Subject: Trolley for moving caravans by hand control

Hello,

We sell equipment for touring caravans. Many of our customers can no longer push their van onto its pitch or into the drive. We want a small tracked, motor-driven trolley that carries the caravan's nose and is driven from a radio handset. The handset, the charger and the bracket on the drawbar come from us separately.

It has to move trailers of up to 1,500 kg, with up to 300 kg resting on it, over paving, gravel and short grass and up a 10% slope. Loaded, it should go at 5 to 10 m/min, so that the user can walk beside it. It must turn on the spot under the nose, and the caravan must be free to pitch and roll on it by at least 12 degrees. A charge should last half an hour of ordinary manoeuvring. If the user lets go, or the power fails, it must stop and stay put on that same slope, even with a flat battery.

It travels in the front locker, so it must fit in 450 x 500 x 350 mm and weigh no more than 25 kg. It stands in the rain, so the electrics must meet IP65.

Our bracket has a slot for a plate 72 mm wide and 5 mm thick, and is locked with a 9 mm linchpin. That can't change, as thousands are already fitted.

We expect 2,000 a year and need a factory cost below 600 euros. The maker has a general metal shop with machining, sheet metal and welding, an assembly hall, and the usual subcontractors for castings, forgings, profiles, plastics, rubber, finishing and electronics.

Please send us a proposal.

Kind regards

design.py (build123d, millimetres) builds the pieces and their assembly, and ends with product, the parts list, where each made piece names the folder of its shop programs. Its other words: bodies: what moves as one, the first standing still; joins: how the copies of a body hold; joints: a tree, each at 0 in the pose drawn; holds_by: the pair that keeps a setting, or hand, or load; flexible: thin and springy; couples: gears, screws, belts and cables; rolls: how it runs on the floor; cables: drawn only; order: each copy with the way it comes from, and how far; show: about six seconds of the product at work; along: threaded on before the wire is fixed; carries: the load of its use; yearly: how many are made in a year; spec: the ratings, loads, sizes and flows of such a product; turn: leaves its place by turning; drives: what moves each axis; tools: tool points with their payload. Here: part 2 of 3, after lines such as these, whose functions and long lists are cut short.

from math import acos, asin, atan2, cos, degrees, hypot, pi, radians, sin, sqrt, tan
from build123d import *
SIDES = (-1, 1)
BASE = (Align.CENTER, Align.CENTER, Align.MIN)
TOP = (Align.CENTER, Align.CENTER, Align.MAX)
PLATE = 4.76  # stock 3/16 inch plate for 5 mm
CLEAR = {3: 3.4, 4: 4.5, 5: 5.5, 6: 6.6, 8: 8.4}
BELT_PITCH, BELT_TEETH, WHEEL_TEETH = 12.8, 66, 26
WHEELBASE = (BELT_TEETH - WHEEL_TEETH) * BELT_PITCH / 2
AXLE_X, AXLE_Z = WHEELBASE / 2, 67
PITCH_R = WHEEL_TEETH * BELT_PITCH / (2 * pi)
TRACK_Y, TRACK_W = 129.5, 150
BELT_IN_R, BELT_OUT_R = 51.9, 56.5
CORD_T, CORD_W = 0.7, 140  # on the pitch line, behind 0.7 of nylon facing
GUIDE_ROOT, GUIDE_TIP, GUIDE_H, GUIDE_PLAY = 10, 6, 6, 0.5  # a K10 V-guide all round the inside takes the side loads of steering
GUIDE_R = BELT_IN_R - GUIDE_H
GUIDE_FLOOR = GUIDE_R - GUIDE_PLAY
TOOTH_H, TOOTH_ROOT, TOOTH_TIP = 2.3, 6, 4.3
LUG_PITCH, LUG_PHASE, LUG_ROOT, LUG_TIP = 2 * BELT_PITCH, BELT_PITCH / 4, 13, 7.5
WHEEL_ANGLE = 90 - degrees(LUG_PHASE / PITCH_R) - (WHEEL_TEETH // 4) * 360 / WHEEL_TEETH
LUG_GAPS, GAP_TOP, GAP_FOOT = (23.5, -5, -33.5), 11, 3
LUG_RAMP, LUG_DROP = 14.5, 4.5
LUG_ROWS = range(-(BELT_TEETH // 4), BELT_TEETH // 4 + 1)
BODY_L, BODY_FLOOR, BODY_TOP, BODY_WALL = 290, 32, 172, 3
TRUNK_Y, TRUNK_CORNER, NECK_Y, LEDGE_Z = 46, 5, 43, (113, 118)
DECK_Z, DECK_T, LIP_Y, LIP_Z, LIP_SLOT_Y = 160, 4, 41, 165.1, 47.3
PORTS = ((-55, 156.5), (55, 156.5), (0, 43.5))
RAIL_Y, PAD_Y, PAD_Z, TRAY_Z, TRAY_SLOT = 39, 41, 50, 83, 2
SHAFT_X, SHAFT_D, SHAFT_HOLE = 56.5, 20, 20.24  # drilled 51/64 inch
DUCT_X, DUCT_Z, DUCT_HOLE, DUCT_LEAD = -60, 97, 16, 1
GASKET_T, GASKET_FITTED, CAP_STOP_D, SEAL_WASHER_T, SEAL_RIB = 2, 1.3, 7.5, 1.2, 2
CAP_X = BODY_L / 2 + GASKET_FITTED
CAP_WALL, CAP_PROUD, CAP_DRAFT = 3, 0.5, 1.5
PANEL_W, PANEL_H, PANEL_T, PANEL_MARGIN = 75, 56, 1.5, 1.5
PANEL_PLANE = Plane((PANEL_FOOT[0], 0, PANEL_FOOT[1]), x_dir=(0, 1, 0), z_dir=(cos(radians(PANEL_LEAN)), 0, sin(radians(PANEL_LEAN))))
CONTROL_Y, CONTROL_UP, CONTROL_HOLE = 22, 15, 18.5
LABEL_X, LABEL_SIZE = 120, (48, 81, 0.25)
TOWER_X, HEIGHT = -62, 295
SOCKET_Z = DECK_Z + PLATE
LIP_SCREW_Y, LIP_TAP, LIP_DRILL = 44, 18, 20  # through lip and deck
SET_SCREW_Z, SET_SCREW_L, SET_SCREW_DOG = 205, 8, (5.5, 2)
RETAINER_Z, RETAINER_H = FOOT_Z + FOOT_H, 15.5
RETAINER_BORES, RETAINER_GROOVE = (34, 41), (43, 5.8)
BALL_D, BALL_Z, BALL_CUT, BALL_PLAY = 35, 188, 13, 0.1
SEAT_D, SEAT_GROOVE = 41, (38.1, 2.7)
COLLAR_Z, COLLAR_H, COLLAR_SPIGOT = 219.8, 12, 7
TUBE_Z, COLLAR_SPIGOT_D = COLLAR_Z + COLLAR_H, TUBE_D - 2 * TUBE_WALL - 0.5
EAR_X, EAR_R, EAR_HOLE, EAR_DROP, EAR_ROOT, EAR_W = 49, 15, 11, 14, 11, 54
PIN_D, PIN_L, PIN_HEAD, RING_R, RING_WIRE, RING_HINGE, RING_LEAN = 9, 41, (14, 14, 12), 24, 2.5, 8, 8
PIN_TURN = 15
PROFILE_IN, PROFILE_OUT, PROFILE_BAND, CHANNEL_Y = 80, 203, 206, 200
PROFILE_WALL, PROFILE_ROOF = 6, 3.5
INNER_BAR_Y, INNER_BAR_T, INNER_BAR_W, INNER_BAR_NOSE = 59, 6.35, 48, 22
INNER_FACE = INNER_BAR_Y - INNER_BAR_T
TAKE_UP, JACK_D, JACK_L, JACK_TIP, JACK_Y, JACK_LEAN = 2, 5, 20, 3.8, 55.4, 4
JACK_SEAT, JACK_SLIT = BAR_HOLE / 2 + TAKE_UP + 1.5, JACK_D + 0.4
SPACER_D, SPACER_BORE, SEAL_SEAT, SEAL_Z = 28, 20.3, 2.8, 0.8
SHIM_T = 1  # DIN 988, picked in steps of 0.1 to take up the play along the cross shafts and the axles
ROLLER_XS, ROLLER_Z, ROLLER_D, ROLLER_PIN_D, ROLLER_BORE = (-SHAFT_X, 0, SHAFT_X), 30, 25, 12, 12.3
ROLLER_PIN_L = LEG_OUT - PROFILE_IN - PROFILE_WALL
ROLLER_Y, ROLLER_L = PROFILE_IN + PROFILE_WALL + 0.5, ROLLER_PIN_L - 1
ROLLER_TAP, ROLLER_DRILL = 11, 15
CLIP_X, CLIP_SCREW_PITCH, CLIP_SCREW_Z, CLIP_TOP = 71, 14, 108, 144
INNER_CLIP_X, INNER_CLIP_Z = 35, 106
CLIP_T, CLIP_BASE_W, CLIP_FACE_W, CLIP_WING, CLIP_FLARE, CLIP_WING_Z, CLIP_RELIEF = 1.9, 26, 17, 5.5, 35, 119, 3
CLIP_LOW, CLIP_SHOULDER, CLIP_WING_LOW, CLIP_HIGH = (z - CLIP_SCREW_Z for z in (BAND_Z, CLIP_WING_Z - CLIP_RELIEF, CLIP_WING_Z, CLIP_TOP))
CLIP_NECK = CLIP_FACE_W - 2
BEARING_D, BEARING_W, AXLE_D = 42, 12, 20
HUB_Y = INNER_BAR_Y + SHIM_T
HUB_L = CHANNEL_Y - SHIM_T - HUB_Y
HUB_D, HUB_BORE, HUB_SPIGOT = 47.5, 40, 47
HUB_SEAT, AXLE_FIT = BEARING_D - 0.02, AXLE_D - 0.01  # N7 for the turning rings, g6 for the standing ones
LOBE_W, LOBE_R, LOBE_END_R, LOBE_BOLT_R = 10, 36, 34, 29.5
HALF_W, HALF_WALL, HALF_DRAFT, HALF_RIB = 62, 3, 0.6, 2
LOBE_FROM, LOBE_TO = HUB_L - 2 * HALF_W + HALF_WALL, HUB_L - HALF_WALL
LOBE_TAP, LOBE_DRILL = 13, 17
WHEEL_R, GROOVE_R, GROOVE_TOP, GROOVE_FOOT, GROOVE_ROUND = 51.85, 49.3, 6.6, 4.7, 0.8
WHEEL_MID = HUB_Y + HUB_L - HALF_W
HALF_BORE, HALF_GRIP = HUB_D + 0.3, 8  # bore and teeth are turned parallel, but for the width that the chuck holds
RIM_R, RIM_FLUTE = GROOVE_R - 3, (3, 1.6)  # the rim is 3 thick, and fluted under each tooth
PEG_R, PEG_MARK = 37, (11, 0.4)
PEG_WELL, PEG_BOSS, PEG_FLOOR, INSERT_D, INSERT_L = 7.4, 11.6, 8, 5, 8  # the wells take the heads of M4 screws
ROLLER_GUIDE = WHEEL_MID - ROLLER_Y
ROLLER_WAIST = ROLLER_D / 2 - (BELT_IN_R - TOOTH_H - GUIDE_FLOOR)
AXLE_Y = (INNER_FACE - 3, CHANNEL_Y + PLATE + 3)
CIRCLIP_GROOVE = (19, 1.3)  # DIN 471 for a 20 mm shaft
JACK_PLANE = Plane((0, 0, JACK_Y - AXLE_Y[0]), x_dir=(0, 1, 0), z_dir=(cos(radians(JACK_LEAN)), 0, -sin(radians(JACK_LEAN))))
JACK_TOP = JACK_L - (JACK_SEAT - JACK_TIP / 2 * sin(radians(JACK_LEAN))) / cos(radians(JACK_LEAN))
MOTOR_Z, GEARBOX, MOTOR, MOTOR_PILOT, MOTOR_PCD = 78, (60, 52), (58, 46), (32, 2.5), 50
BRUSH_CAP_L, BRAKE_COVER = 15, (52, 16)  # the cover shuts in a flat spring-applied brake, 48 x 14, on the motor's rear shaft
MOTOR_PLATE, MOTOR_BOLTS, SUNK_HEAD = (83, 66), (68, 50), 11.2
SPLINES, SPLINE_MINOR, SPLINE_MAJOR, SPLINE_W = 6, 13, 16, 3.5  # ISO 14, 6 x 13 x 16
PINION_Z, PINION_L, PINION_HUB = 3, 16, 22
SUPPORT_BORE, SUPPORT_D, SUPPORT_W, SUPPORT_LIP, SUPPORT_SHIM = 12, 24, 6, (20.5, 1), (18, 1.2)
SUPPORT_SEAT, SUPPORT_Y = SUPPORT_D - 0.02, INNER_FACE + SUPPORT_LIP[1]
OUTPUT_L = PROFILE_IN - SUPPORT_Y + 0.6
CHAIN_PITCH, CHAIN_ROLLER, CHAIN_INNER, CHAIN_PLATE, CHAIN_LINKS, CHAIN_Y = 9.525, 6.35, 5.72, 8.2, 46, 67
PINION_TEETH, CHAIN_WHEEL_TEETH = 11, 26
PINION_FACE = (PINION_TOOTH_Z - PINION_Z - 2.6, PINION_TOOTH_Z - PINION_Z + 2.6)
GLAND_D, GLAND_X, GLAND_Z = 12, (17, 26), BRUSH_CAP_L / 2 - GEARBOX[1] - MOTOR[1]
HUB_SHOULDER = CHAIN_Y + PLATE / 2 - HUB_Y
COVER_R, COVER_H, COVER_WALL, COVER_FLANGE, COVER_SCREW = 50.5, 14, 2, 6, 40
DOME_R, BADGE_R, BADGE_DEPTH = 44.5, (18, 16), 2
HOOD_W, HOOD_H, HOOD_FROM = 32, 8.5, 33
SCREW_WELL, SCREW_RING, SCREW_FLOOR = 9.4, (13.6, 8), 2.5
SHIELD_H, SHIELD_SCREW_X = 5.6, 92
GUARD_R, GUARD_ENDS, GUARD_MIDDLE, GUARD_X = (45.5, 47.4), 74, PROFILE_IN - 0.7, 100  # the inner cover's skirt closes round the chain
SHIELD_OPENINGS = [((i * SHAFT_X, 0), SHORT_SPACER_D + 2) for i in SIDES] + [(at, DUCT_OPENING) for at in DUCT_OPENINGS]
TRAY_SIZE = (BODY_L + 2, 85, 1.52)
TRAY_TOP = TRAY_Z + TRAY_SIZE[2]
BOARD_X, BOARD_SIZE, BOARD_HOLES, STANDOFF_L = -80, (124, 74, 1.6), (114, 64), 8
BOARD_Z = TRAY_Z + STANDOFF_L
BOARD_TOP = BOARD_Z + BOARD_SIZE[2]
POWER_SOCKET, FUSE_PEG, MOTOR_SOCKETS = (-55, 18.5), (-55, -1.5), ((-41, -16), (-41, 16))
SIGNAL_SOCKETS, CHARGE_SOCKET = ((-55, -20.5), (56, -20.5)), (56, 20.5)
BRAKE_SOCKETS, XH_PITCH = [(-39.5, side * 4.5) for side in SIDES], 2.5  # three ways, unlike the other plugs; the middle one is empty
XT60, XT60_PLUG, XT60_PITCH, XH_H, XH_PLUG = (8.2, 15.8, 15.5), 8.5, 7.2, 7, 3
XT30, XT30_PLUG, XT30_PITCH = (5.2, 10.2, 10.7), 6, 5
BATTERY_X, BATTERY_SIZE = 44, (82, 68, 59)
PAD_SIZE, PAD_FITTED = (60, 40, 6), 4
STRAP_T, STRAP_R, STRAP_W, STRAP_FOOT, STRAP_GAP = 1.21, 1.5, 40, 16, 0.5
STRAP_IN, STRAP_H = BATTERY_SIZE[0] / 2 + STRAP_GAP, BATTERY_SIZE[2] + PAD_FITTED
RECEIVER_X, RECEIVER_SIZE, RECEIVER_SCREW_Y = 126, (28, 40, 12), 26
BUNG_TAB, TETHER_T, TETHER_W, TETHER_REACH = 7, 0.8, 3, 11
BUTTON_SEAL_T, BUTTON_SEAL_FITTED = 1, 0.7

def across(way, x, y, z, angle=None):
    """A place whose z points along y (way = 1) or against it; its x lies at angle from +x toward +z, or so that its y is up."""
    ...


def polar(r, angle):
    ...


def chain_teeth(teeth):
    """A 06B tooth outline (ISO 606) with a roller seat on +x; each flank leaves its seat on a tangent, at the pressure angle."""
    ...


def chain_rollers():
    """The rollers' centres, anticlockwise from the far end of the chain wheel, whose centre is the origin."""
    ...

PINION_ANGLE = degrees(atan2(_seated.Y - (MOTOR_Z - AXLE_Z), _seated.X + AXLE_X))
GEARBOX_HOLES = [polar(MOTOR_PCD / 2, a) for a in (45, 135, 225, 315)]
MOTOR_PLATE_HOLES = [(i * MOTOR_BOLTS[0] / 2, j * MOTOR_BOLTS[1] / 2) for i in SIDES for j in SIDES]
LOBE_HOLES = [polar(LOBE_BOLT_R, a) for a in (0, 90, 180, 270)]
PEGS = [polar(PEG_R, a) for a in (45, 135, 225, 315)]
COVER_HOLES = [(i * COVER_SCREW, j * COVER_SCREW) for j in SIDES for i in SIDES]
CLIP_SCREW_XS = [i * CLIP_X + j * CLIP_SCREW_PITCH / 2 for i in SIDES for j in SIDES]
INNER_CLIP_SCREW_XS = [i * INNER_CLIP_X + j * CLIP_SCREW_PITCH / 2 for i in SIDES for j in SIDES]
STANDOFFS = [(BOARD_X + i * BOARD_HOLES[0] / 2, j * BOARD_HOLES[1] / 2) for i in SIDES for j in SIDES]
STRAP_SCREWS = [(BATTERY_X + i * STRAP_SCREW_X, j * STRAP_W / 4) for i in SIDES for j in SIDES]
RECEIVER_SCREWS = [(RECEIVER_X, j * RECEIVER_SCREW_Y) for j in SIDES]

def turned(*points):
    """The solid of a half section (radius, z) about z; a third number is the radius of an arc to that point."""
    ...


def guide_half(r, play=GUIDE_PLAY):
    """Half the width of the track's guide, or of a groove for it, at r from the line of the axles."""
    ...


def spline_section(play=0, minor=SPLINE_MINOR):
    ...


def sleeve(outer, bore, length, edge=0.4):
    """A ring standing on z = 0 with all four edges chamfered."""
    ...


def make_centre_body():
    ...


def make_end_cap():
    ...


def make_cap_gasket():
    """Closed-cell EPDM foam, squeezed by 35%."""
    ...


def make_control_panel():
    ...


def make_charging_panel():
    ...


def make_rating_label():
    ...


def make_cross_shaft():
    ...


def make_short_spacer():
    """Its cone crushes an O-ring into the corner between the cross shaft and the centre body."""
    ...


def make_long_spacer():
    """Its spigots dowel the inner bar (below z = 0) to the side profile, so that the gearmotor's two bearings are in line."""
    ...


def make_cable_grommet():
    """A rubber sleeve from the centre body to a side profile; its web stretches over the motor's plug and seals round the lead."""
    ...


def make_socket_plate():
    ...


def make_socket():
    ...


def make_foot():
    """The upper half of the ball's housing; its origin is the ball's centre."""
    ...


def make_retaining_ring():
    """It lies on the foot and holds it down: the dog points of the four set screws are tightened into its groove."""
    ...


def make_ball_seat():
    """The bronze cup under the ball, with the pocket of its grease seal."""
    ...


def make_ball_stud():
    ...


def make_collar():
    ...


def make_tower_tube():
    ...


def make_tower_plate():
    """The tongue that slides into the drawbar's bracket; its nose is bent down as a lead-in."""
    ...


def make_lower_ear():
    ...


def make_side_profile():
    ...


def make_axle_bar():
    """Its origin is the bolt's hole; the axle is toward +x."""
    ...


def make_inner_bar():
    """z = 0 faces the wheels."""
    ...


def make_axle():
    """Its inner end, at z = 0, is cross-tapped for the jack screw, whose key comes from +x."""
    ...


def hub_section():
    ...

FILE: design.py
def make_wheel_hub():
    """Its lobes drive the sprocket halves, which bear on their steps; the chain wheel sits on the spigot at z = 0."""
    seat, big = HUB_SEAT / 2, LOBE_R + 1
    with BuildPart() as p:
        extrude(hub_section(), amount=HUB_L)
        add(turned((seat + 0.5, 0), (HUB_SPIGOT / 2 - 0.5, 0), (HUB_SPIGOT / 2, 0.5), (HUB_SPIGOT / 2, HUB_SHOULDER), (LOBE_END_R, HUB_SHOULDER), (LOBE_END_R, LOBE_FROM),
                   (big, LOBE_FROM), (big, LOBE_TO), (LOBE_END_R, LOBE_TO), (LOBE_END_R, HUB_L), (seat + 0.5, HUB_L), (seat, HUB_L - 0.5), (seat, HUB_L - BEARING_W),
                   (1, HUB_L - BEARING_W), (1, BEARING_W), (seat, BEARING_W), (seat, 0.5)), mode=Mode.INTERSECT)
        with Locations(*[(x, y, HUB_SHOULDER) for x, y in LOBE_HOLES]):
            add(turned((0, 0), (2.5, 0), (2.5, LOBE_TAP), (2.1, LOBE_TAP), (2.1, LOBE_DRILL), (0, LOBE_DRILL + 1.2)), mode=Mode.SUBTRACT)
    return p.part


def sprocket_outline(inset):
    """The toothed outline as moulded, less inset all round; a groove lies on +x."""
    step, tip, root = 360 / WHEEL_TEETH, WHEEL_R + (HALF_W - HALF_GRIP) * tan(radians(HALF_DRAFT)) - inset, GROOVE_R - inset
    flank = lambda r: degrees(asin((GROOVE_FOOT / 2 + 0.7 * inset + (r - root) * (GROOVE_TOP - GROOVE_FOOT) / (2 * (WHEEL_R - GROOVE_R))) / r))
    top, foot = flank(tip), flank(root)
    with BuildSketch() as s:
        with BuildLine():
            for k in range(WHEEL_TEETH):
                a = k * step
                FilletPolyline(polar(tip, a - top), polar(root, a - foot), polar(root, a + foot), polar(tip, a + top), radius=GROOVE_ROUND)
                RadiusArc(polar(tip, a + top), polar(tip, a + step - top), -tip)
        make_face()
    return s.sketch


def sprocket_moulding():
    """Half a toothed wheel as it leaves the mould: z = 0 is its open side, which meets the other half; it tapers to its closed face."""
    slope, deep = tan(radians(HALF_DRAFT)), HALF_W - HALF_WALL
    draft, bore, key = HALF_W * slope, HALF_BORE / 2 - 0.1, LOBE_W / 2 + 0.05
    with BuildPart() as walls:
        # Sleeve, driving ribs, screw bosses and the ribs through them, all thicker toward the closed face
        Cone(bore + HALF_RIB + 0.7, bore + HALF_RIB + 0.7 + draft, HALF_W, align=BASE)
        with BuildSketch():
            with PolarLocations(0, 2, angular_range=180):
                Rectangle(2 * WHEEL_R + 4, 2 * (key + draft + HALF_RIB))
        extrude(amount=HALF_W, taper=-HALF_DRAFT)
        with BuildSketch():
            with PolarLocations(PEG_R, 4, start_angle=45):
                Rectangle(2 * (PEG_R - bore), HALF_RIB)
        extrude(amount=HALF_W, taper=-HALF_DRAFT)
        with Locations(*PEGS):
            Cone(PEG_BOSS / 2, PEG_BOSS / 2 + draft, HALF_W, align=BASE)
    with BuildPart() as room:
        Cone(RIM_R, RIM_R - deep * slope, deep, align=BASE)
    with BuildPart() as lanes:
        with BuildSketch():
            with PolarLocations(0, 2, angular_range=180):
                Rectangle(2 * WHEEL_R + 4, 2 * (key + draft))
        extrude(amount=HALF_W, taper=HALF_DRAFT)
    with BuildPart() as keyways:
        add(room.part)
        Cylinder(LOBE_END_R + 0.2, HALF_W, align=BASE)
        add(lanes.part, mode=Mode.INTERSECT)
    with BuildPart() as pockets:
        add(room.part)
        with PolarLocations(RIM_R + RIM_FLUTE[1] - RIM_FLUTE[0], WHEEL_TEETH, start_angle=180 / WHEEL_TEETH):
            Cone(RIM_FLUTE[0], RIM_FLUTE[0] - deep * slope, deep, align=BASE, rotation=(0, 0, 180))
        add(walls.part, mode=Mode.SUBTRACT)
    with BuildPart() as p:
        loft([sprocket_outline(0).face(), (Pos(0, 0, HALF_W) * sprocket_outline(draft)).face()], ruled=True)
        add(pockets.part, mode=Mode.SUBTRACT)
        add(keyways.part, mode=Mode.SUBTRACT)
        Cone(bore, bore - draft, HALF_W, align=BASE, mode=Mode.SUBTRACT)
        # Two blind bosses take inserts and have a sunk mark on the face; the wells of the other two take the screws
        with Locations(*PEGS[::2]):
            add(turned((0, 0), (INSERT_D / 2, 0), (INSERT_D / 2, INSERT_L + 1), (INSERT_D / 2 - 0.5, deep), (0, deep)), mode=Mode.SUBTRACT)
            with Locations((0, 0, HALF_W)):
                Cone(PEG_MARK[0] / 2 - PEG_MARK[1], PEG_MARK[0] / 2, PEG_MARK[1], align=TOP, mode=Mode.SUBTRACT)
        with Locations(*PEGS[1::2]):
            add(turned((0, 0), (CLEAR[4] / 2, 0), (CLEAR[4] / 2, PEG_FLOOR), (PEG_WELL / 2, PEG_FLOOR), (PEG_WELL / 2 + 0.5, HALF_W), (0, HALF_W)), mode=Mode.SUBTRACT)
    return p.part


def make_sprocket_half():
    """The moulding, turned: bore, tips of the teeth, and one flank of the groove that the two halves make for the track's guide."""
    bore = HALF_BORE / 2
    with BuildPart() as p:
        add(sprocket_moulding())
        add(turned((bore, 0), (GUIDE_FLOOR, 0), (GUIDE_FLOOR, guide_half(GUIDE_FLOOR)), (WHEEL_R, guide_half(WHEEL_R)), (WHEEL_R, HALF_W), (bore, HALF_W)), mode=Mode.INTERSECT)
    return p.part


def make_chain_wheel():
    with BuildPart() as p:
        with BuildSketch():
            add(chain_teeth(CHAIN_WHEEL_TEETH))
            Circle(HUB_SPIGOT / 2 + 0.15, mode=Mode.SUBTRACT)
            with Locations(*LOBE_HOLES):
                Circle(CLEAR[5] / 2, mode=Mode.SUBTRACT)
        extrude(amount=PLATE)
    return p.part


def make_pinion():
    with BuildPart() as p:
        Cylinder(PINION_HUB / 2, PINION_L, align=BASE)
        extrude(Plane.XY.offset(PINION_FACE[0]) * chain_teeth(PINION_TEETH), amount=PINION_FACE[1] - PINION_FACE[0], dir=(0, 0, 1))
        extrude(spline_section(), amount=PINION_L, dir=(0, 0, 1), mode=Mode.SUBTRACT)
        Cone(SPLINE_MINOR / 2 + 1, SPLINE_MINOR / 2, 1, align=BASE, mode=Mode.SUBTRACT)
    return p.part


def make_motor_plate():
    with BuildPart() as p:
        with BuildSketch():
            RectangleRounded(*MOTOR_PLATE, 4)
            Circle(MOTOR_PILOT[0] / 2 + 0.15, mode=Mode.SUBTRACT)
        extrude(amount=PLATE)
        with Locations(*[(x, y, PLATE) for x, y in GEARBOX_HOLES + MOTOR_PLATE_HOLES]):
            CounterSinkHole(CLEAR[5] / 2, SUNK_HEAD / 2, counter_sink_angle=90)  # for ISO 10642 M5
    return p.part


def make_roller():
    """Its groove holds the track's guide on the ground run."""
    r, mouth, floor = ROLLER_D / 2, guide_half(BELT_IN_R - TOOTH_H), guide_half(GUIDE_FLOOR)
    with BuildPart() as p:
        add(sleeve(ROLLER_D, ROLLER_BORE, ROLLER_L, edge=1))
        with Locations((0, 0, ROLLER_GUIDE)):
            add(turned((ROLLER_WAIST, -floor), (r, -mouth), (r + 1, -mouth), (r + 1, mouth), (r, mouth), (ROLLER_WAIST, floor)), mode=Mode.SUBTRACT)
    return p.part


def make_roller_pin():
    r = ROLLER_PIN_D / 2
    end = [(0, ROLLER_DRILL + 0.9), (2.5, ROLLER_DRILL), (2.5, ROLLER_TAP), (3, ROLLER_TAP), (3, 0), (r - 0.5, 0), (r, 0.5)]
    return turned(*end, *[(x, ROLLER_PIN_L - z) for x, z in reversed(end)])


def on_belt(s):
    """The place on the line of the axles for what lies s along the belt from the middle of its upper run; its y points outward."""
    arc = pi * PITCH_R
    s = (s + AXLE_X) % (2 * (WHEELBASE + arc))
    way = 1 if s < WHEELBASE + arc else -1
    s -= (WHEELBASE + arc) * (way < 0)
    return Location((way * (min(s, WHEELBASE) - AXLE_X), 0), 90 * (way - 1) - degrees(max(s - WHEELBASE, 0) / PITCH_R))


def lug_row(way):
    """Two long and two short lugs; the longest one lies toward z * way."""
    sunk, half = BELT_OUT_R - 1.5, TRACK_W / 2
    with BuildPart() as p:
        with BuildSketch():
            spread = (LUG_ROOT - LUG_TIP) / 2 * (AXLE_Z - sunk) / (AXLE_Z - BELT_OUT_R)
            Polygon((-LUG_TIP / 2 - spread, sunk), (LUG_TIP / 2 + spread, sunk), (LUG_TIP / 2, AXLE_Z), (-LUG_TIP / 2, AXLE_Z), align=None)
        extrude(amount=half, both=True)
        with BuildSketch(Plane.ZY):
            for gap in LUG_GAPS:
                with Locations((way * gap, 0)):
                    Polygon((-GAP_FOOT / 2, BELT_OUT_R + 1), (GAP_FOOT / 2, BELT_OUT_R + 1), (GAP_TOP / 2, AXLE_Z), (-GAP_TOP / 2, AXLE_Z), align=None)
            Polygon((half, AXLE_Z - LUG_DROP), (half, AXLE_Z), (half - LUG_RAMP, AXLE_Z), align=None)
            Polygon((-half, AXLE_Z - LUG_DROP), (LUG_RAMP - half, AXLE_Z), (-half, AXLE_Z), align=None)
        extrude(amount=LUG_ROOT, both=True, mode=Mode.SUBTRACT)
    return p.part


def make_track_cord():
    """The aramid cord that carries the track's pull, wound on a nylon facing; the wheels bear on this between the teeth."""
    with BuildSketch() as room:
        SlotCenterToCenter(WHEELBASE, 2 * BELT_IN_R)
        with Locations(*[on_belt(LUG_PHASE + k * BELT_PITCH) * Pos(0, PITCH_R) for k in range(BELT_TEETH)]):
            Rectangle(TOOTH_ROOT + 0.6, 2 * TOOTH_H)
        SlotCenterToCenter(WHEELBASE, 2 * PITCH_R - CORD_T, mode=Mode.INTERSECT)
    with BuildPart() as p:
        with BuildSketch():
            SlotCenterToCenter(WHEELBASE, 2 * PITCH_R + CORD_T)
            add(room.sketch, mode=Mode.SUBTRACT)
        extrude(amount=CORD_W / 2, both=True)
    return p.part


def track_guide():
    sunk = BELT_IN_R + 0.3
    with BuildSketch() as section:
        with Locations((0, WHEEL_MID - TRACK_Y)):
            Polygon((GUIDE_R, -GUIDE_TIP / 2), (sunk, -guide_half(sunk, 0)), (sunk, guide_half(sunk, 0)), (GUIDE_R, GUIDE_TIP / 2), align=None)
    return oval(section.sketch)


def make_track():
    """Its z points outboard."""
    rows = {way: lug_row(way) for way in SIDES}
    with BuildPart() as p:
        with BuildSketch():
            SlotCenterToCenter(WHEELBASE, 2 * BELT_OUT_R)
            SlotCenterToCenter(WHEELBASE, 2 * BELT_IN_R, mode=Mode.SUBTRACT)
            root, tip = BELT_IN_R + 0.5, BELT_IN_R - TOOTH_H
            foot = TOOTH_TIP / 2 + (TOOTH_ROOT - TOOTH_TIP) / 2 * (root - tip) / TOOTH_H
            with Locations(*[on_belt(LUG_PHASE + k * BELT_PITCH) for k in range(BELT_TEETH)]):
                Polygon((-TOOTH_TIP / 2, tip), (TOOTH_TIP / 2, tip), (foot, root), (-foot, root), align=None)
        extrude(amount=TRACK_W / 2, both=True)
        add(track_guide())
        add([on_belt(LUG_PHASE + k * LUG_PITCH) * rows[-1 if k % 2 else 1] for k in LUG_ROWS])
        add(make_track_cord(), mode=Mode.SUBTRACT)
    return p.part


def make_guide_clip():
    """Two on each side keep the upper run of the track from walking off; its origin lies between its screws."""
    hinge = Axis((CLIP_FACE_W / 2, 0, 2 * CLIP_T), (0, -1, 0))
    with BuildPart() as wing:
        with BuildSketch(Plane.YZ.offset(CLIP_FACE_W / 2)):
            with Locations((CLIP_WING_LOW, 0)):
                Rectangle(CLIP_HIGH - CLIP_WING_LOW, CLIP_T, align=(Align.MIN, Align.MIN))
        revolve(axis=hinge, revolution_arc=CLIP_FLARE)
        extrude(wing.faces().filter_by(GeomType.PLANE).sort_by(Axis.X)[-1], amount=CLIP_WING)
        mirror(about=Plane.YZ)
    with BuildPart() as p:
        with BuildSketch() as s:
            Polygon((0, CLIP_LOW), (CLIP_BASE_W / 2, CLIP_LOW), (CLIP_BASE_W / 2, CLIP_SHOULDER), (CLIP_NECK / 2, CLIP_SHOULDER), (CLIP_NECK / 2, CLIP_WING_LOW),
                    (CLIP_FACE_W / 2, CLIP_WING_LOW), (CLIP_FACE_W / 2, CLIP_HIGH), (0, CLIP_HIGH), align=None)
            fillet([v for v in s.vertices() if abs(v.X - CLIP_BASE_W / 2) < 0.01 or abs(v.X - CLIP_NECK / 2) < 0.01], 0.9)
            mirror(about=Plane.YZ)
            with GridLocations(CLIP_SCREW_PITCH, 0, 2, 1):
                Circle(CLEAR[4] / 2, mode=Mode.SUBTRACT)
        extrude(amount=CLIP_T)
        add(wing.part)
    return p.part


def oval(section):
    """The solid that a half section (distance from the line of the axles, height) sweeps round both axles."""
    with BuildPart() as p:
        extrude(Plane.YZ * section, amount=AXLE_X, both=True)
        revolve(Plane.YZ.offset(-AXLE_X) * section, Axis((-AXLE_X, 0, 0), (0, 0, 1)), 180)
        mirror(about=Plane.XZ)
        mirror(about=Plane.YZ)
    return p.part


def side_cover_block(inset=0):
    """The outer cover before hollowing, or the same less a wall: skirt, flange, dome, sunk badge field and the hoods over the clips."""
    r, flange, top, edge = COVER_R - inset, COVER_FLANGE - inset, COVER_H - inset, max(2 - inset, 0.5)
    foot, knee = (DOME_R - 0.45 * inset, flange), (DOME_R - 7 - 0.3 * inset, top - 3 + 0.05 * inset)
    crest = (BADGE_R[0] + 0.3 * inset, top)
    with BuildSketch() as section:
        with BuildLine():
            Polyline(crest, (BADGE_R[1] + 0.3 * inset, top - BADGE_DEPTH), (0, top - BADGE_DEPTH), (0, 0), (r, 0), (r - 0.04 * flange, flange), foot)
            RadiusArc(foot, knee, -(14 - inset))
            RadiusArc(knee, crest, -(70 - inset))
        make_face()
        fillet(section.vertices().sort_by_distance((r, flange))[0], edge)
    with BuildPart() as hoods:
        with BuildSketch():
            with Locations(*[(i * CLIP_X, HOOD_FROM + inset) for i in SIDES]):
                Rectangle(HOOD_W - 2 * inset, COVER_R + 0.6 - HOOD_FROM - 2 * inset, align=(Align.CENTER, Align.MIN))
        extrude(amount=HOOD_H - inset, taper=2)
        fillet([e for e in hoods.edges() if e.center().Z > 0.1], edge / 2 + 0.3)
    with BuildPart() as p:
        add(oval(section.sketch))
        add(hoods.part)
    return p.part


def make_side_cover():
    with BuildPart() as room:
        add(side_cover_block(COVER_WALL))
        with Locations(*COVER_HOLES):
            Cone(SCREW_RING[0] / 2 - 0.5, SCREW_RING[0] / 2, COVER_H, align=BASE, mode=Mode.SUBTRACT)
    with BuildPart() as p:
        add(side_cover_block())
        with Locations(*[(x, y, COVER_FLANGE - 1) for x, y in COVER_HOLES]):
            Cone(SCREW_RING[0] / 2, SCREW_RING[0] / 2 - 0.4, SCREW_RING[1] - COVER_FLANGE + 1, align=BASE)
        add(room.part, mode=Mode.SUBTRACT)
        # The lower bosses reach down to the profile's skirt
        with Locations(*COVER_HOLES[:2]):
            Cone(4, 4.2, PROFILE_BAND - PROFILE_OUT, align=TOP)
        with Locations(*COVER_HOLES):
            add(turned((0, -4), (CLEAR[4] / 2, -4), (CLEAR[4] / 2, SCREW_FLOOR), (SCREW_WELL / 2 - 0.3, SCREW_FLOOR), (SCREW_WELL / 2 + 0.3, COVER_H), (0, COVER_H)), mode=Mode.SUBTRACT)
        # Gaps for the clips
        with Locations(*[(i * CLIP_X, COVER_R - 1, 0) for i in SIDES]):
            Box(CLIP_BASE_W + 1, 5, CLIP_T + 0.4, align=BASE, mode=Mode.SUBTRACT)
    return p.part


def inner_cover_block(inset=0):
    """The dish before hollowing, or the room in it."""
    knee, foot, top = DOME_R - 2.5 - 0.4 * inset, DOME_R + 2.2 - 0.6 * inset, SHIELD_H - inset
    rim = [(foot, 0)] if inset else [(COVER_R, 0), (COVER_R - 0.1, COVER_WALL), (foot, COVER_WALL)]
    with BuildSketch() as section:
        Polygon((0, 0), *rim, (knee, top), (0, top), align=None)
        fillet([v for v in section.vertices() if v.X > 1 and v.Y > 0.5], 0.6 if inset else 1.2)
    return oval(section.sketch)


def chain_guard():
    """The skirt that reaches over the inner bar and the chain, up to the wheels and the side profile."""
    (inner, outer), deep, ends = GUARD_R, GUARD_MIDDLE - INNER_FACE, GUARD_ENDS - INNER_FACE
    draft = deep * tan(radians(0.55))
    with BuildSketch() as section:
        Polygon((inner, 0), (inner + draft, -deep), (outer - draft, -deep), (outer, 0), align=None)
    with BuildPart() as p:
        add(oval(section.sketch))
        with BuildSketch(Plane.XZ):
            Polygon((GUARD_X - 2, -deep), (AXLE_X + COVER_R, -deep), (AXLE_X + COVER_R, -ends), (GUARD_X, -ends), align=None)
            mirror(about=Plane.YZ)
        extrude(amount=COVER_R, both=True, mode=Mode.SUBTRACT)
    return p.part


def inner_cover_gaps():
    """Gaps for the inboard clips, and for the key of each jack screw."""
    with BuildPart() as p:
        with BuildSketch():
            with Locations(*[(i * INNER_CLIP_X, INNER_CLIP_Z + CLIP_LOW - AXLE_Z - 0.6) for i in SIDES]):
                Rectangle(CLIP_BASE_W + 1.2, COVER_R, align=(Align.CENTER, Align.MIN))
        extrude(amount=SHIELD_H + 1, taper=-1)
        with BuildSketch(Plane.XY.offset(-2)):
            with PolarLocations(AXLE_X + COVER_R, 2):
                Rectangle(2 * (COVER_R - DOME_R + 3), JACK_SLIT)
        extrude(amount=SHIELD_H + 3, taper=-1)
    return p.part


def make_inner_cover():
    """The shallow dish that closes a track unit toward the centre body; z = 0 lies on the inner bar."""
    with BuildPart() as p:
        add(inner_cover_block())
        add(inner_cover_block(COVER_WALL), mode=Mode.SUBTRACT)
        add(chain_guard())
        with Locations(*[(i * SHIELD_SCREW_X, 0) for i in SIDES]):
            Cone(6.2, 6.5, SHIELD_H - 1, align=BASE)
            add(turned((0, 0), (CLEAR[4] / 2, 0), (CLEAR[4] / 2, COVER_WALL), (4.4, COVER_WALL), (4.7, SHIELD_H + 2), (0, SHIELD_H + 2)), mode=Mode.SUBTRACT)
        for at, d in SHIELD_OPENINGS:
            with Locations(at):
                Cylinder(d / 2, SHIELD_H + 1, align=BASE, mode=Mode.SUBTRACT)
        add(inner_cover_gaps(), mode=Mode.SUBTRACT)
    return p.part


# Electrics

def make_tray():
    with BuildPart() as p:
        with BuildSketch():
            RectangleRounded(*TRAY_SIZE[:2], 2)
            with Locations(*STANDOFFS, *STRAP_SCREWS, *RECEIVER_SCREWS):
                Circle(2.1, mode=Mode.SUBTRACT)
        extrude(amount=TRAY_SIZE[2])
    return p.part


def make_battery_strap():
    leg, end = STRAP_IN + STRAP_T, STRAP_IN + STRAP_T + STRAP_FOOT
    with BuildPart() as p:
        with BuildSketch(Plane.XZ) as s:
            Polygon((0, STRAP_H), (STRAP_IN, STRAP_H), (STRAP_IN, 0), (end, 0), (end, STRAP_T), (leg, STRAP_T), (leg, STRAP_H + STRAP_T), (0, STRAP_H + STRAP_T), align=None)
            for corner, r in (((STRAP_IN, STRAP_H), STRAP_R), ((leg, STRAP_T), STRAP_R), ((STRAP_IN, 0), STRAP_R + STRAP_T), ((leg, STRAP_H + STRAP_T), STRAP_R + STRAP_T)):
                fillet(s.vertices().sort_by_distance(corner)[0], r)
            mirror(about=Plane.YZ)
        extrude(amount=STRAP_W / 2, both=True)
        with Locations(*[(x - BATTERY_X, y) for x, y in STRAP_SCREWS]):
            Cylinder(CLEAR[3] / 2, STRAP_T, align=BASE, mode=Mode.SUBTRACT)
    return p.part


def make_battery_pad():
    """Foam tape, adhesive on both faces, squeezed between the pack and its strap."""
    with BuildPart() as p:
        with BuildSketch():
            RectangleRounded(*PAD_SIZE[:2], 3)
        extrude(amount=PAD_SIZE[2])
    return p.part


def make_controller_board():
    with BuildPart() as p:
        with BuildSketch():
            Rectangle(*BOARD_SIZE[:2])
            with GridLocations(*BOARD_HOLES, 2, 2):
                Circle(1.6, mode=Mode.SUBTRACT)
            with Locations(POWER_SOCKET), GridLocations(0, XT60_PITCH, 1, 2):
                Circle(2.25, mode=Mode.SUBTRACT)
            with Locations(*MOTOR_SOCKETS), GridLocations(0, XT30_PITCH, 1, 2):
                Circle(0.9, mode=Mode.SUBTRACT)
            with Locations(FUSE_PEG):
                Circle(1.2, mode=Mode.SUBTRACT)
        extrude(amount=BOARD_SIZE[2])
    return p.part


# Bought parts


def make_gearmotor():
    """The sealed case of a three-stage planetary gearbox with its motor and brake; z = 0 is the mounting face, and the lead leaves toward +x."""
    (box_d, box_l), (motor_d, motor_l), (brake_d, brake_l) = GEARBOX, MOTOR, BRAKE_COVER
    r, m, back = box_d / 2, motor_d / 2, -box_l - motor_l
    with BuildPart() as p:
        add(turned((10.1, MOTOR_PILOT[1]), (MOTOR_PILOT[0] / 2 - 0.5, MOTOR_PILOT[1]), (MOTOR_PILOT[0] / 2, MOTOR_PILOT[1] - 0.5), (MOTOR_PILOT[0] / 2, 0), (r - 0.6, 0), (r, -0.6),
                   (r, -12), (r - 0.5, -13), (r - 0.5, 1 - box_l), (m, -box_l), (m, back + BRUSH_CAP_L), (m - 0.6, back + BRUSH_CAP_L), (m - 0.6, back + 1.5), (m - 2, back),
                   (0, back), (0, -16), (10.1, -16)))
        with Locations(*GEARBOX_HOLES):
            Cylinder(2.5, 10, align=TOP, mode=Mode.SUBTRACT)
        # The lead's gland stands in a recess of the brush cap, within the motor's diameter
        with Locations((GLAND_X[0], 0, GLAND_Z)):
            Box(m, motor_d, BRUSH_CAP_L, align=(Align.MIN, Align.CENTER, Align.CENTER), mode=Mode.SUBTRACT)
            Cylinder(GLAND_D / 2, GLAND_X[1] - GLAND_X[0], align=BASE, rotation=(0, 90, 0))
        # The brake: its springs clamp a disc on the motor's shaft, and its coil lifts them
        with Locations((0, 0, back)):
            Cylinder(brake_d / 2, brake_l, align=TOP)
        fillet(p.edges().group_by(Axis.Z)[0], 1.5)
    return p.part


def make_gearmotor_shaft():
    r = SUPPORT_BORE / 2 - 0.005
    with BuildPart() as p:
        add(turned((0, -15.9), (10.05, -15.9), (10.05, PINION_Z), (r, PINION_Z), (r, OUTPUT_L - 0.6), (r - 0.6, OUTPUT_L), (0, OUTPUT_L)))
        extrude(Plane.XY.offset(PINION_Z) * spline_section(0.03), amount=PINION_L, dir=(0, 0, 1))
    return p.part


def make_chain():
    rollers = chain_rollers()
    links = [Location((a + b) / 2, degrees(atan2((b - a).Y, (b - a).X))) for a, b in zip(rollers, rollers[1:] + rollers[:1])]
    with BuildPart() as p:
        for first, start, thick in ((0, CHAIN_INNER / 2, 1.3), (1, CHAIN_INNER / 2 + 1.4, 1)):
            for z in (start, -start - thick):
                with BuildSketch(Plane.XY.offset(z)):
                    with Locations(*links[first::2]):
                        SlotCenterToCenter(CHAIN_PITCH, CHAIN_PLATE)
                extrude(amount=thick)
        with Locations(*rollers):
            Cylinder(CHAIN_ROLLER / 2, CHAIN_INNER)
            Cylinder(1.64, 13.2)
    return p.part

def circlip(groove, outer, thick):
    """A DIN 471 ring, open toward +x."""
    with BuildPart() as p:
        with BuildSketch():
            with Locations((-0.4, 0)):
                Circle(outer / 2)
            with Locations(*[(groove / 2 + 1.9, side * 2.9) for side in SIDES]):
                Circle(2.1)
            Circle(groove / 2, mode=Mode.SUBTRACT)
            Rectangle(outer, 1.8, align=(Align.MIN, Align.CENTER), mode=Mode.SUBTRACT)
            with Locations(*[(groove / 2 + 2, side * 3) for side in SIDES]):
                Circle(0.9, mode=Mode.SUBTRACT)
        extrude(amount=thick)
    return p.part


def o_ring(bore, cord):
    with BuildPart() as p:
        Torus((bore + cord) / 2, cord / 2)
    return p.part


def screw(d, length, head, high, shape, drive, tip=None):
    """A standard screw; shape: hex, cap, pan or sunk; drive: the width of its hexagon socket, or "cross"."""
    top, lead = (0 if shape == "sunk" else high), tip or (0.12 * d, 0.38 * d)
    with BuildPart() as p:
        add(turned((0, 0), (0, -length), (lead[1], -length), (d / 2, lead[0] - length), (d / 2, 0)))
        if shape == "hex":
            with BuildSketch():
                RegularPolygon(head / 2, 6, major_radius=False)
            extrude(amount=high)
            add(turned((0, -length), (head, -length), (head, high - head * 0.29), (head / 2, high), (0, high)), mode=Mode.INTERSECT)
        elif shape == "sunk":
            Cone(d / 2, head / 2, high, align=TOP)
        else:
            Cylinder(head / 2, high, align=BASE)
            fillet(p.edges().sort_by(Axis.Z)[-1], 0.4 if shape == "cap" else 0.7 * high)
        with BuildSketch(Plane.XY.offset(top)):
            if drive == "cross":
                Rectangle(0.55 * head, 0.9)
                Rectangle(0.9, 0.55 * head)
            elif drive:
                RegularPolygon(drive / 2, 6, major_radius=False)
            else:
                Circle(0.4 * head)
        extrude(amount=-0.55 * high if drive else -0.2, mode=Mode.SUBTRACT)
    return p.part


def grub_screw(d, length, tip, key, dog=0):
    """A socket set screw with a flat point, or with a dog point of that length."""
    point = [(tip / 2, dog - length)] if dog else []
    with BuildPart() as p:
        add(turned((0, 0), (0, -length), (tip / 2, -length), *point, (d / 2, dog + (d - tip) / 2 - length), (d / 2, 0)))
        with BuildSketch():
            RegularPolygon(key / 2, 6, major_radius=False)
        extrude(amount=-3, mode=Mode.SUBTRACT)
    return p.part


def linchpin_hoop(wire):
    """The ring as it hangs: its ends stand in the head, and it leans against the pin's tip."""
    with BuildPart() as p:
        hoop = Plane((0, 0, RING_HINGE), x_dir=(0, 1, 0), z_dir=(cos(radians(RING_LEAN)), 0, sin(radians(RING_LEAN))))
        with BuildLine(hoop) as path:
            CenterArc((0, -RING_R), RING_R, 99, 342)
        with BuildSketch(Plane(path.line @ 0, z_dir=path.line % 0)):
            Circle(wire / 2)
        sweep(path=path.line)
    return p.part


def make_linchpin():
    with BuildPart() as p:
        Box(*PIN_HEAD, align=BASE)
        fillet(p.edges().filter_by(Axis.Z), 3)
        fillet(p.edges().group_by(Axis.Z)[-1], 1.2)
        add(turned((0, 0), (0, -PIN_L), (PIN_D / 2 - 1.2, -PIN_L), (PIN_D / 2, 1.5 - PIN_L), (PIN_D / 2, 0)))
        # The flat that the ring closes on
        with Locations((PIN_D / 2 - 0.5, 0, 0)):
            Box(2, PIN_D, PIN_L, align=(Align.MIN, Align.CENTER, Align.MAX), mode=Mode.SUBTRACT)
        add(linchpin_hoop(RING_WIRE + 0.1), mode=Mode.SUBTRACT)
    return p.part


def make_linchpin_ring():
    return linchpin_hoop(RING_WIRE)


def make_battery():
    """Twelve 18650 cells lying crosswise, four by three, with their protection board, in a shrunk sleeve."""
    with BuildPart() as p:
        Box(*BATTERY_SIZE, align=BASE)
        fillet(p.edges().filter_by(Axis.Y), 9)
        fillet(p.faces().filter_by(Axis.Y).edges(), 1.5)
    return p.part


def make_receiver():
    with BuildPart() as p:
        Box(*RECEIVER_SIZE, align=BASE)
        fillet(p.edges().filter_by(Axis.Z), 2)
        with BuildSketch():
            SlotCenterToCenter(2 * RECEIVER_SCREW_Y, 10, rotation=90)
            with Locations(*[(0, y) for _, y in RECEIVER_SCREWS]):
                Circle(CLEAR[3] / 2, mode=Mode.SUBTRACT)
        extrude(amount=2)
    return p.part


def xt_outline(size, inset=0):
    """The keyed outline of an XT60 or XT30 connector."""
    with BuildSketch() as s:
        Rectangle(size[0] - 2 * inset, size[1] - 2 * inset)
        chamfer(s.vertices().group_by(Axis.Y)[0], 0.32 * size[0] - 0.6 * inset)
    return s.sketch


def xt_socket(size):
    with BuildPart() as p:
        extrude(xt_outline(size), amount=size[2])
        extrude(Plane.XY.offset(size[2]) * xt_outline(size, 0.8), amount=-size[2] / 2, mode=Mode.SUBTRACT)
    return p.part


def xt_plug(size, grip):
    with BuildPart() as p:
        extrude(xt_outline(size), amount=grip)
        extrude(xt_outline(size, 0.79), amount=0.2 - size[2] / 2)
    return p.part


def xh_socket(ways):
    with BuildPart() as p:
        Box(2.5 * ways + 2.4, 5.75, XH_H, align=BASE)
        with Locations((0, 0, XH_H)):
            Box(2.5 * ways + 0.8, 4.1, 5, align=TOP, mode=Mode.SUBTRACT)
            with Locations((0, 2.5, 0)):
                Box(1.5, 2, 5, align=TOP, mode=Mode.SUBTRACT)
    return p.part


def xh_plug(ways):
    with BuildPart() as p:
        with Locations((0, 0, -5)):
            Box(2.5 * ways + 0.8, 4.12, 5 + XH_PLUG, align=BASE)
            with Locations((0, 2.3, 0)):
                Box(1.4, 0.8, 5, align=BASE)
    return p.part


def make_button():
    with BuildPart() as p:
        add(turned((0, 2.2), (3.8, 2.2), (4.4, 1.6), (4.4, 0.8), (4.9, 0.8), (4.9, 1.5), (6.4, 1.5), (7.2, 0.6), (7.2, 0), (6, 0), (6, -9), (5, -9), (5, -14), (0, -14)))
        with Locations((-2.2, 0, -14), (2.2, 0, -14)):
            Box(1.6, 0.6, 5.1, align=TOP)
    return p.part


def make_lamp():
    with BuildPart() as p:
        add(turned((0, -7), (2.5, -7), (2.5, 0), (3.1, 0), (3.1, 0.4), (0, 1.2, -7)))
        with Locations((-1.25, 0, -7), (1.25, 0, -7)):
            Box(0.5, 0.5, 4, align=TOP)
    return p.part


def make_charging_socket():
    return turned((0, -13), (3.25, -13), (3.25, -8), (4, -8), (4, 0), (5, 0), (5, 2), (2.85, 2), (2.85, -7), (1, -7), (1, 0), (0, 0))


def make_socket_bung():
    """Its pull tab stands clear of the panel, toward -x."""
    with BuildPart() as p:
        add(turned((0, 3.5), (4.5, 3.5), (5, 3), (5, 2), (3.2, 2), (3.2, -1.8), (2.6, -2.5), (1.4, -2.5), (1.4, 1), (0, 1)))
        with BuildSketch(Plane.XY.offset(2.2)):
            with Locations((-2 - BUNG_TAB / 2, 0)):
                SlotCenterToCenter(BUNG_TAB - 2, 8)
        extrude(amount=1.3)
        with Locations((-2 - BUNG_TAB, 0, 3.5)):
            Cylinder(2, 1, align=BASE)
    return p.part


def make_bung_tether():
    """The bung's ring, which lies under the socket's flange, and the strap that loops from it to the cap."""
    top, low = TETHER_T + 3, 0.1
    with BuildPart() as p:
        with BuildSketch(Plane.XZ):
            with Locations((TETHER_REACH / 2, (top + low) / 2)):
                SlotOverall(TETHER_REACH, top - low)
                SlotOverall(TETHER_REACH - 2 * TETHER_T, top - low - 2 * TETHER_T, mode=Mode.SUBTRACT)
        extrude(amount=TETHER_W / 2, both=True)
        Cylinder(5, top, align=BASE, mode=Mode.SUBTRACT)
        add(sleeve(12, 8, TETHER_T, 0))
    return p.part


def panel_nut(d, flats):
    with BuildPart() as p:
        with BuildSketch():
            RegularPolygon(flats / 2, 6, major_radius=False)
            Circle(d / 2, mode=Mode.SUBTRACT)
        extrude(amount=-2)
    return p.part


def make_insert():
    return turned((2, -INSERT_L), (INSERT_D / 2, -INSERT_L), (INSERT_D / 2, 0), (2, 0))


def make_clinch_nut():
    return turned((1.5, -0.9), (2.1, -0.9), (2.1, 0), (3.15, 0), (3.15, 1.5), (1.5, 1.5))


# Places in the product

WHEELS = [(side, end * AXLE_X) for side in SIDES for end in SIDES]
SHAFT_ENDS = [(side, end * SHAFT_X) for side in SIDES for end in SIDES]
ROLLERS = [(side, x) for side in SIDES for x in ROLLER_XS]
CAPS = [Location((end * CAP_X, 0, 0), (0, 0, 90 - 90 * end)) for end in SIDES]
PANELS = [cap * Location(PANEL_PLANE) for cap in CAPS]
BALL = Location((TOWER_X, 0, BALL_Z))
LINCHPIN = Location((TOWER_X + EAR_X, 0, HEIGHT), (0, 0, PIN_TURN))
BUTTON = PANELS[0] * Pos(CONTROL_Y, CONTROL_UP, PANEL_T + BUTTON_SEAL_FITTED)
LAMP = PANELS[0] * Pos(-CONTROL_Y, CONTROL_UP, PANEL_T)
INLET = PANELS[1] * Pos(CONTROL_Y, CONTROL_UP, PANEL_T + TETHER_T)


def outward(side, x, y, z=AXLE_Z, angle=None):
    return across(side, x, side * y, z, angle)


def inward(side, x, y, z=AXLE_Z, angle=None):
    return across(-side, x, side * y, z, angle)


def along_bar(side, x, y):
    """A place on an axle or a cross shaft whose x points to the nearer end of the track."""
    return outward(side, x, y, angle=0 if x > 0 else 180)


def on_wheel(way, side, x):
    """The middle of a wheel. The right track is the left one turned round, so its wheels stand a quarter turn on, which is half a tooth."""
    return way(side, x, WHEEL_MID, angle=WHEEL_ANGLE + 45 * (1 + side))


def on_board(at, up=0, turn=0):
    return Location((BOARD_X + at[0], at[1], BOARD_TOP + up), (0, 0, turn))


if __name__ == "__main__":
    end_cap, gasket, cross_shaft, grommet = make_end_cap(), make_cap_gasket(), make_cross_shaft(), make_cable_grommet()
    short_spacer, long_spacer, side_profile, axle_bar, inner_bar = make_short_spacer(), make_long_spacer(), make_side_profile(), make_axle_bar(), make_inner_bar()
    axle, hub, sprocket, chain_wheel, pinion, motor_plate = make_axle(), make_wheel_hub(), make_sprocket_half(), make_chain_wheel(), make_pinion(), make_motor_plate()
    roller, roller_pin, track, clip, side_cover, inner_cover = make_roller(), make_roller_pin(), make_track(), make_guide_clip(), make_side_cover(), make_inner_cover()
    gearmotor, output, chain, insert = make_gearmotor(), make_gearmotor_shaft(), make_chain(), make_insert()
    set_screw, jack_screw = grub_screw(8, SET_SCREW_L, SET_SCREW_DOG[0], 4, SET_SCREW_DOG[1]), grub_screw(JACK_D, JACK_L, JACK_TIP, 2.5)
    support_inner, support_outer = sleeve(15.8, SUPPORT_BORE, SUPPORT_W, 0), sleeve(SUPPORT_D, 15.9, SUPPORT_W, 0.3)
    support_shim = sleeve(SUPPORT_SHIM[0], SUPPORT_BORE + 0.1, SUPPORT_SHIM[1], 0)
    inner_ring, outer_ring = sleeve(27, AXLE_D, BEARING_W, 0), sleeve(BEARING_D, 27.1, BEARING_W, 0.3)
    shim, washer, shaft_seal = sleeve(28, 20.1, SHIM_T, 0), sleeve(12, 6.4, 1.6, 0), o_ring(19.5, 2)
    axle_clip, half_screw = circlip(CIRCLIP_GROOVE[0], 23.4, 1.2), screw(4, 16, 7, 4, "cap", 3)
    bar_bolt, roller_bolt = screw(8, 20, 13, 5.3, "hex", None), screw(6, 16, 10, 4, "hex", None)
    clip_screw, cover_screw, lip_screw = screw(4, 10, 7, 4, "cap", 3), screw(4, 12, 8, 3.1, "pan", "cross"), screw(4, 16, 7.6, 2.2, "pan", 2.5)
    shield_screw, wheel_screw, motor_screw = screw(4, 8, 7.6, 2.2, "pan", 2.5), screw(5, 16, 9.5, 2.75, "pan", 3), screw(5, 12, 11.2, 3.1, "sunk", 3)
    cap_screw, tray_screw = screw(4.2, 19, 8, 3.5, "pan", "cross", (3.4, 0.4)), screw(3, 6, 5.6, 2.4, "pan", "cross")
    standoff, clinch_nut = sleeve(4.2, 3, STANDOFF_L, 0), make_clinch_nut()
    motor_socket, motor_plug, signal_socket, signal_plug = xt_socket(XT30), xt_plug(XT30, XT30_PLUG), xh_socket(4), xh_plug(4)
    brake_socket, brake_plug = xh_socket(3), xh_plug(3)
    cord, seal_washer = make_track_cord(), sleeve(9, 4.2, SEAL_WASHER_T, 0)
    bearing_ys = (HUB_Y, HUB_Y + HUB_L - BEARING_W)

    assembly = Compound(children=[
        Location() * make_centre_body(),  # Centre body-1
        *[cap * end_cap for cap in CAPS],  # End cap
        *[cap * Location(Plane.YZ.offset(-(GASKET_T + GASKET_FITTED) / 2)) * gasket for cap in CAPS],  # Cap gasket
        *[cap * Location(Plane.YZ.offset(CAP_WALL)) * Pos(*port) * seal_washer for cap in CAPS for port in PORTS],  # Seal washer
        *[cap * Location(Plane.YZ.offset(CAP_WALL + SEAL_WASHER_T)) * Pos(*port) * cap_screw for cap in CAPS for port in PORTS],  # Cap screw
        PANELS[0] * make_control_panel(),  # Control panel-1
        PANELS[1] * make_charging_panel(),  # Charging panel-1
        BUTTON * make_button(),  # Start stop button-1
        BUTTON * Pos(0, 0, -(BUTTON_SEAL_T + BUTTON_SEAL_FITTED) / 2) * sleeve(14.4, 11.8, BUTTON_SEAL_T, 0),  # Button seal-1
        BUTTON * Pos(0, 0, -PANEL_T - BUTTON_SEAL_FITTED) * panel_nut(12, 14),  # Button nut-1
        INLET * Pos(0, 0, -PANEL_T - TETHER_T) * panel_nut(8, 11),  # Socket nut-1
        LAMP * make_lamp(),  # Status lamp-1
        INLET * make_charging_socket(),  # Charging socket-1
        INLET * make_socket_bung(),  # Socket bung-1
        INLET * Pos(0, 0, -TETHER_T) * make_bung_tether(),  # Bung tether-1
        Location((LABEL_X, 0, DECK_Z)) * make_rating_label(),  # Rating label-1
        Location((TOWER_X, 0, DECK_Z)) * make_socket_plate(),  # Socket plate-1
        Location((TOWER_X, 0, SOCKET_Z)) * make_socket(),  # Socket-1
        *[Location((TOWER_X, side * LIP_SCREW_Y, BODY_TOP)) * lip_screw for side in SIDES],  # Lip screw
        *[Location((TOWER_X, 0, SET_SCREW_Z), (0, 0, a)) * Location(Plane.YZ.offset(RETAINER_GROOVE[0] / 2 + SET_SCREW_L)) * set_screw for a in (0, 90, 180, 270)],  # Set screw
        BALL * make_foot(),  # Foot-1
        Location((TOWER_X, 0, RETAINER_Z)) * make_retaining_ring(),  # Retaining ring-1
        BALL * make_ball_seat(),  # Ball seat-1
        BALL * Pos(0, 0, -SEAT_GROOVE[1] / 2) * o_ring(34, 2),  # Ball seal-1
        BALL * make_ball_stud(),  # Ball stud-1
        Location((TOWER_X, 0, COLLAR_Z)) * make_collar(),  # Collar-1
        Location((TOWER_X, 0, TUBE_Z)) * make_tower_tube(),  # Tower tube-1
        Location((TOWER_X, 0, HEIGHT - PLATE)) * make_tower_plate(),  # Tower plate-1
        Location((TOWER_X, 0, HEIGHT - PLATE - EAR_DROP)) * make_lower_ear(),  # Lower ear-1
        LINCHPIN * make_linchpin(),  # Linchpin-1
        LINCHPIN * make_linchpin_ring(),  # Linchpin ring-1
        *[across(1, end * SHAFT_X, 0, AXLE_Z) * cross_shaft for end in SIDES],  # Cross shaft
        *[outward(side, x, TRUNK_Y + SEAL_Z) * shaft_seal for side, x in SHAFT_ENDS],  # Shaft seal
        *[outward(side, x, TRUNK_Y) * short_spacer for side, x in SHAFT_ENDS],  # Short spacer
        *[outward(side, x, INNER_BAR_Y) * long_spacer for side, x in SHAFT_ENDS],  # Long spacer
        *[outward(side, DUCT_X, TRUNK_Y, DUCT_Z) * grommet for side in SIDES],  # Cable grommet
        *[Location((0, 0, 0), (0, 0, 90 - 90 * side)) * side_profile for side in SIDES],  # Side profile
        *[inward(side, 0, INNER_BAR_Y) * inner_bar for side in SIDES],  # Inner bar
        *[along_bar(side, x, CHANNEL_Y) * axle_bar for side, x in SHAFT_ENDS],  # Axle bar
        *[outward(side, x, CHANNEL_Y + PLATE) * bar_bolt for side, x in SHAFT_ENDS],  # Bar bolt
        *[along_bar(side, x, AXLE_Y[0]) * axle for side, x in WHEELS],  # Axle
        *[along_bar(side, x, AXLE_Y[0]) * Location(JACK_PLANE.offset(JACK_TOP)) * jack_screw for side, x in WHEELS],  # Jack screw
        *[outward(side, x, y, angle=180) * axle_clip for side, x in WHEELS for y in (INNER_FACE - 1.35, CHANNEL_Y + PLATE + 0.15)],  # Axle circlip
        *[outward(side, x, y) * shim for side, x in WHEELS for y in (INNER_BAR_Y, CHANNEL_Y - SHIM_T)],  # Shim
        *[outward(side, x, INNER_FACE - SHIM_T) * shim for side, x in SHAFT_ENDS],  # Shim
        *[outward(side, x, y) * inner_ring for side, x in WHEELS for y in bearing_ys],  # Bearing inner ring
        *[outward(side, x, y) * outer_ring for side, x in WHEELS for y in bearing_ys],  # Bearing outer ring
        *[outward(side, x, HUB_Y, angle=WHEEL_ANGLE) * hub for side, x in WHEELS],  # Wheel hub
        *[on_wheel(way, side, x) * sprocket for side, x in WHEELS for way in (inward, outward)],  # Sprocket half
        *[on_wheel(inward, side, x) * Pos(*at) * Rot(180, 0, 0) * insert for side, x in WHEELS for at in PEGS[::2]],  # Sprocket insert
        *[on_wheel(outward, side, x) * Pos(*at, PEG_FLOOR) * half_screw for side, x in WHEELS for at in PEGS[1::2]],  # Sprocket screw
        *[inward(side, AXLE_X, CHAIN_Y + PLATE / 2, angle=WHEEL_ANGLE) * chain_wheel for side in SIDES],  # Chain wheel
        *[inward(side, AXLE_X, CHAIN_Y - PLATE / 2, angle=WHEEL_ANGLE) * Pos(*at) * wheel_screw for side in SIDES for at in LOBE_HOLES],  # Chain wheel screw
        *[across(-1, AXLE_X, side * CHAIN_Y, AXLE_Z) * chain for side in SIDES],  # Chain
        *[inward(side, 0, PROFILE_IN, MOTOR_Z, 180) * gearmotor for side in SIDES],  # Gearmotor
        *[inward(side, 0, PROFILE_IN, MOTOR_Z, PINION_ANGLE) * output for side in SIDES],  # Gearmotor shaft
        *[inward(side, 0, PROFILE_IN - PINION_Z, MOTOR_Z, PINION_ANGLE) * pinion for side in SIDES],  # Pinion
        *[outward(side, 0, SUPPORT_Y + SUPPORT_W, MOTOR_Z) * support_shim for side in SIDES],  # Pinion shim
        *[outward(side, 0, SUPPORT_Y, MOTOR_Z) * support_inner for side in SIDES],  # Pinion bearing inner ring
        *[outward(side, 0, SUPPORT_Y, MOTOR_Z) * support_outer for side in SIDES],  # Pinion bearing outer ring
        *[inward(side, 0, PROFILE_IN, MOTOR_Z) * motor_plate for side in SIDES],  # Motor plate
        *[inward(side, 0, PROFILE_IN - PLATE, MOTOR_Z) * Pos(*at) * motor_screw for side in SIDES for at in GEARBOX_HOLES + MOTOR_PLATE_HOLES],  # Motor screw
        *[outward(side, x, ROLLER_Y, ROLLER_Z) * roller for side, x in ROLLERS],  # Roller
        *[outward(side, x, PROFILE_IN + PROFILE_WALL, ROLLER_Z) * roller_pin for side, x in ROLLERS],  # Roller pin
        *[way(side, x, y, ROLLER_Z) * washer for side, x in ROLLERS for way, y in ((inward, PROFILE_IN), (outward, PROFILE_OUT))],  # Roller washer
        *[way(side, x, y, ROLLER_Z) * Pos(0, 0, 1.6) * roller_bolt for side, x in ROLLERS for way, y in ((inward, PROFILE_IN), (outward, PROFILE_OUT))],  # Roller bolt
        *[outward(side, 0, TRACK_Y) * track for side in SIDES],  # Track
        *[outward(side, 0, TRACK_Y) * cord for side in SIDES],  # Track cord
        *[outward(side, end * CLIP_X, PROFILE_BAND, CLIP_SCREW_Z) * clip for side in SIDES for end in SIDES],  # Guide clip
        *[outward(side, x, PROFILE_BAND + CLIP_T, CLIP_SCREW_Z) * clip_screw for side in SIDES for x in CLIP_SCREW_XS],  # Clip screw
        *[inward(side, end * INNER_CLIP_X, INNER_FACE, INNER_CLIP_Z) * clip for side in SIDES for end in SIDES],  # Guide clip
        *[inward(side, x, INNER_FACE - CLIP_T, INNER_CLIP_Z) * shield_screw for side in SIDES for x in INNER_CLIP_SCREW_XS],  # Inner clip screw
        *[outward(side, 0, PROFILE_BAND) * side_cover for side in SIDES],  # Side cover
        *[outward(side, 0, PROFILE_BAND + SCREW_FLOOR) * Pos(*at) * cover_screw for side in SIDES for at in COVER_HOLES],  # Cover screw
        *[inward(side, 0, INNER_FACE) * inner_cover for side in SIDES],  # Inner cover
        *[inward(side, end * SHIELD_SCREW_X, INNER_FACE - COVER_WALL) * shield_screw for side in SIDES for end in SIDES],  # Inner cover screw
        Location((0, 0, TRAY_Z)) * make_tray(),  # Tray-1
        *[Location((x, y, TRAY_Z)) * standoff for x, y in STANDOFFS],  # Standoff
        *[Location((x, y, TRAY_Z), (180, 0, 0)) * clinch_nut for x, y in STRAP_SCREWS + RECEIVER_SCREWS],  # Clinch nut
        Location((BOARD_X, 0, BOARD_Z)) * make_controller_board(),  # Controller board-1
        *[Location((x, y, BOARD_TOP)) * tray_screw for x, y in STANDOFFS],  # Tray screw
        on_board(POWER_SOCKET, 0, 180) * xt_socket(XT60),  # Power socket-1
        on_board(POWER_SOCKET, XT60[2], 180) * xt_plug(XT60, XT60_PLUG),  # Power plug-1
        *[on_board(at) * motor_socket for at in MOTOR_SOCKETS],  # Motor socket
        *[on_board(at, XT30[2]) * motor_plug for at in MOTOR_SOCKETS],  # Motor plug
        *[on_board(at) * brake_socket for at in BRAKE_SOCKETS],  # Brake socket
        *[on_board(at, XH_H) * brake_plug for at in BRAKE_SOCKETS],  # Brake plug
        *[on_board(at, 0, 90) * signal_socket for at in SIGNAL_SOCKETS],  # Signal socket
        *[on_board(at, XH_H, 90) * signal_plug for at in SIGNAL_SOCKETS],  # Signal plug
        on_board(CHARGE_SOCKET, 0, 90) * xh_socket(2),  # Charge lead socket-1
        on_board(CHARGE_SOCKET, XH_H, 90) * xh_plug(2),  # Charge lead plug-1
        Location((BATTERY_X, 0, TRAY_TOP)) * make_battery(),  # Battery-1
        Location((BATTERY_X, 0, TRAY_TOP + BATTERY_SIZE[2] - (PAD_SIZE[2] - PAD_FITTED) / 2)) * make_battery_pad(),  # Battery pad-1
        Location((BATTERY_X, 0, TRAY_TOP)) * make_battery_strap(),  # Battery strap-1
        *[Location((x, y, TRAY_TOP + STRAP_T)) * tray_screw for x, y in STRAP_SCREWS],  # Tray screw
        Location((RECEIVER_X, 0, TRAY_TOP)) * make_receiver(),  # Receiver-1
        *[Location((x, y, TRAY_TOP + 2)) * tray_screw for x, y in RECEIVER_SCREWS],  # Tray screw
    ])


# The product

def copies(name, *numbers):
    return [f"{name}-{n}" for n in numbers]


def nth(name, k, each=1):
    """The copies that belong to the kth (from 0) of several like groups."""
    return copies(name, *range(k * each + 1, (k + 1) * each + 1))


def made(folder, material, finish, **more):
    return {"folder": folder, "material": material, "finish": finish, **more}


def thread(d, pitch, start, end, male=False):
    return {"male": male, "d": d, "pitch": pitch, "from": list(start), "to": list(end)}
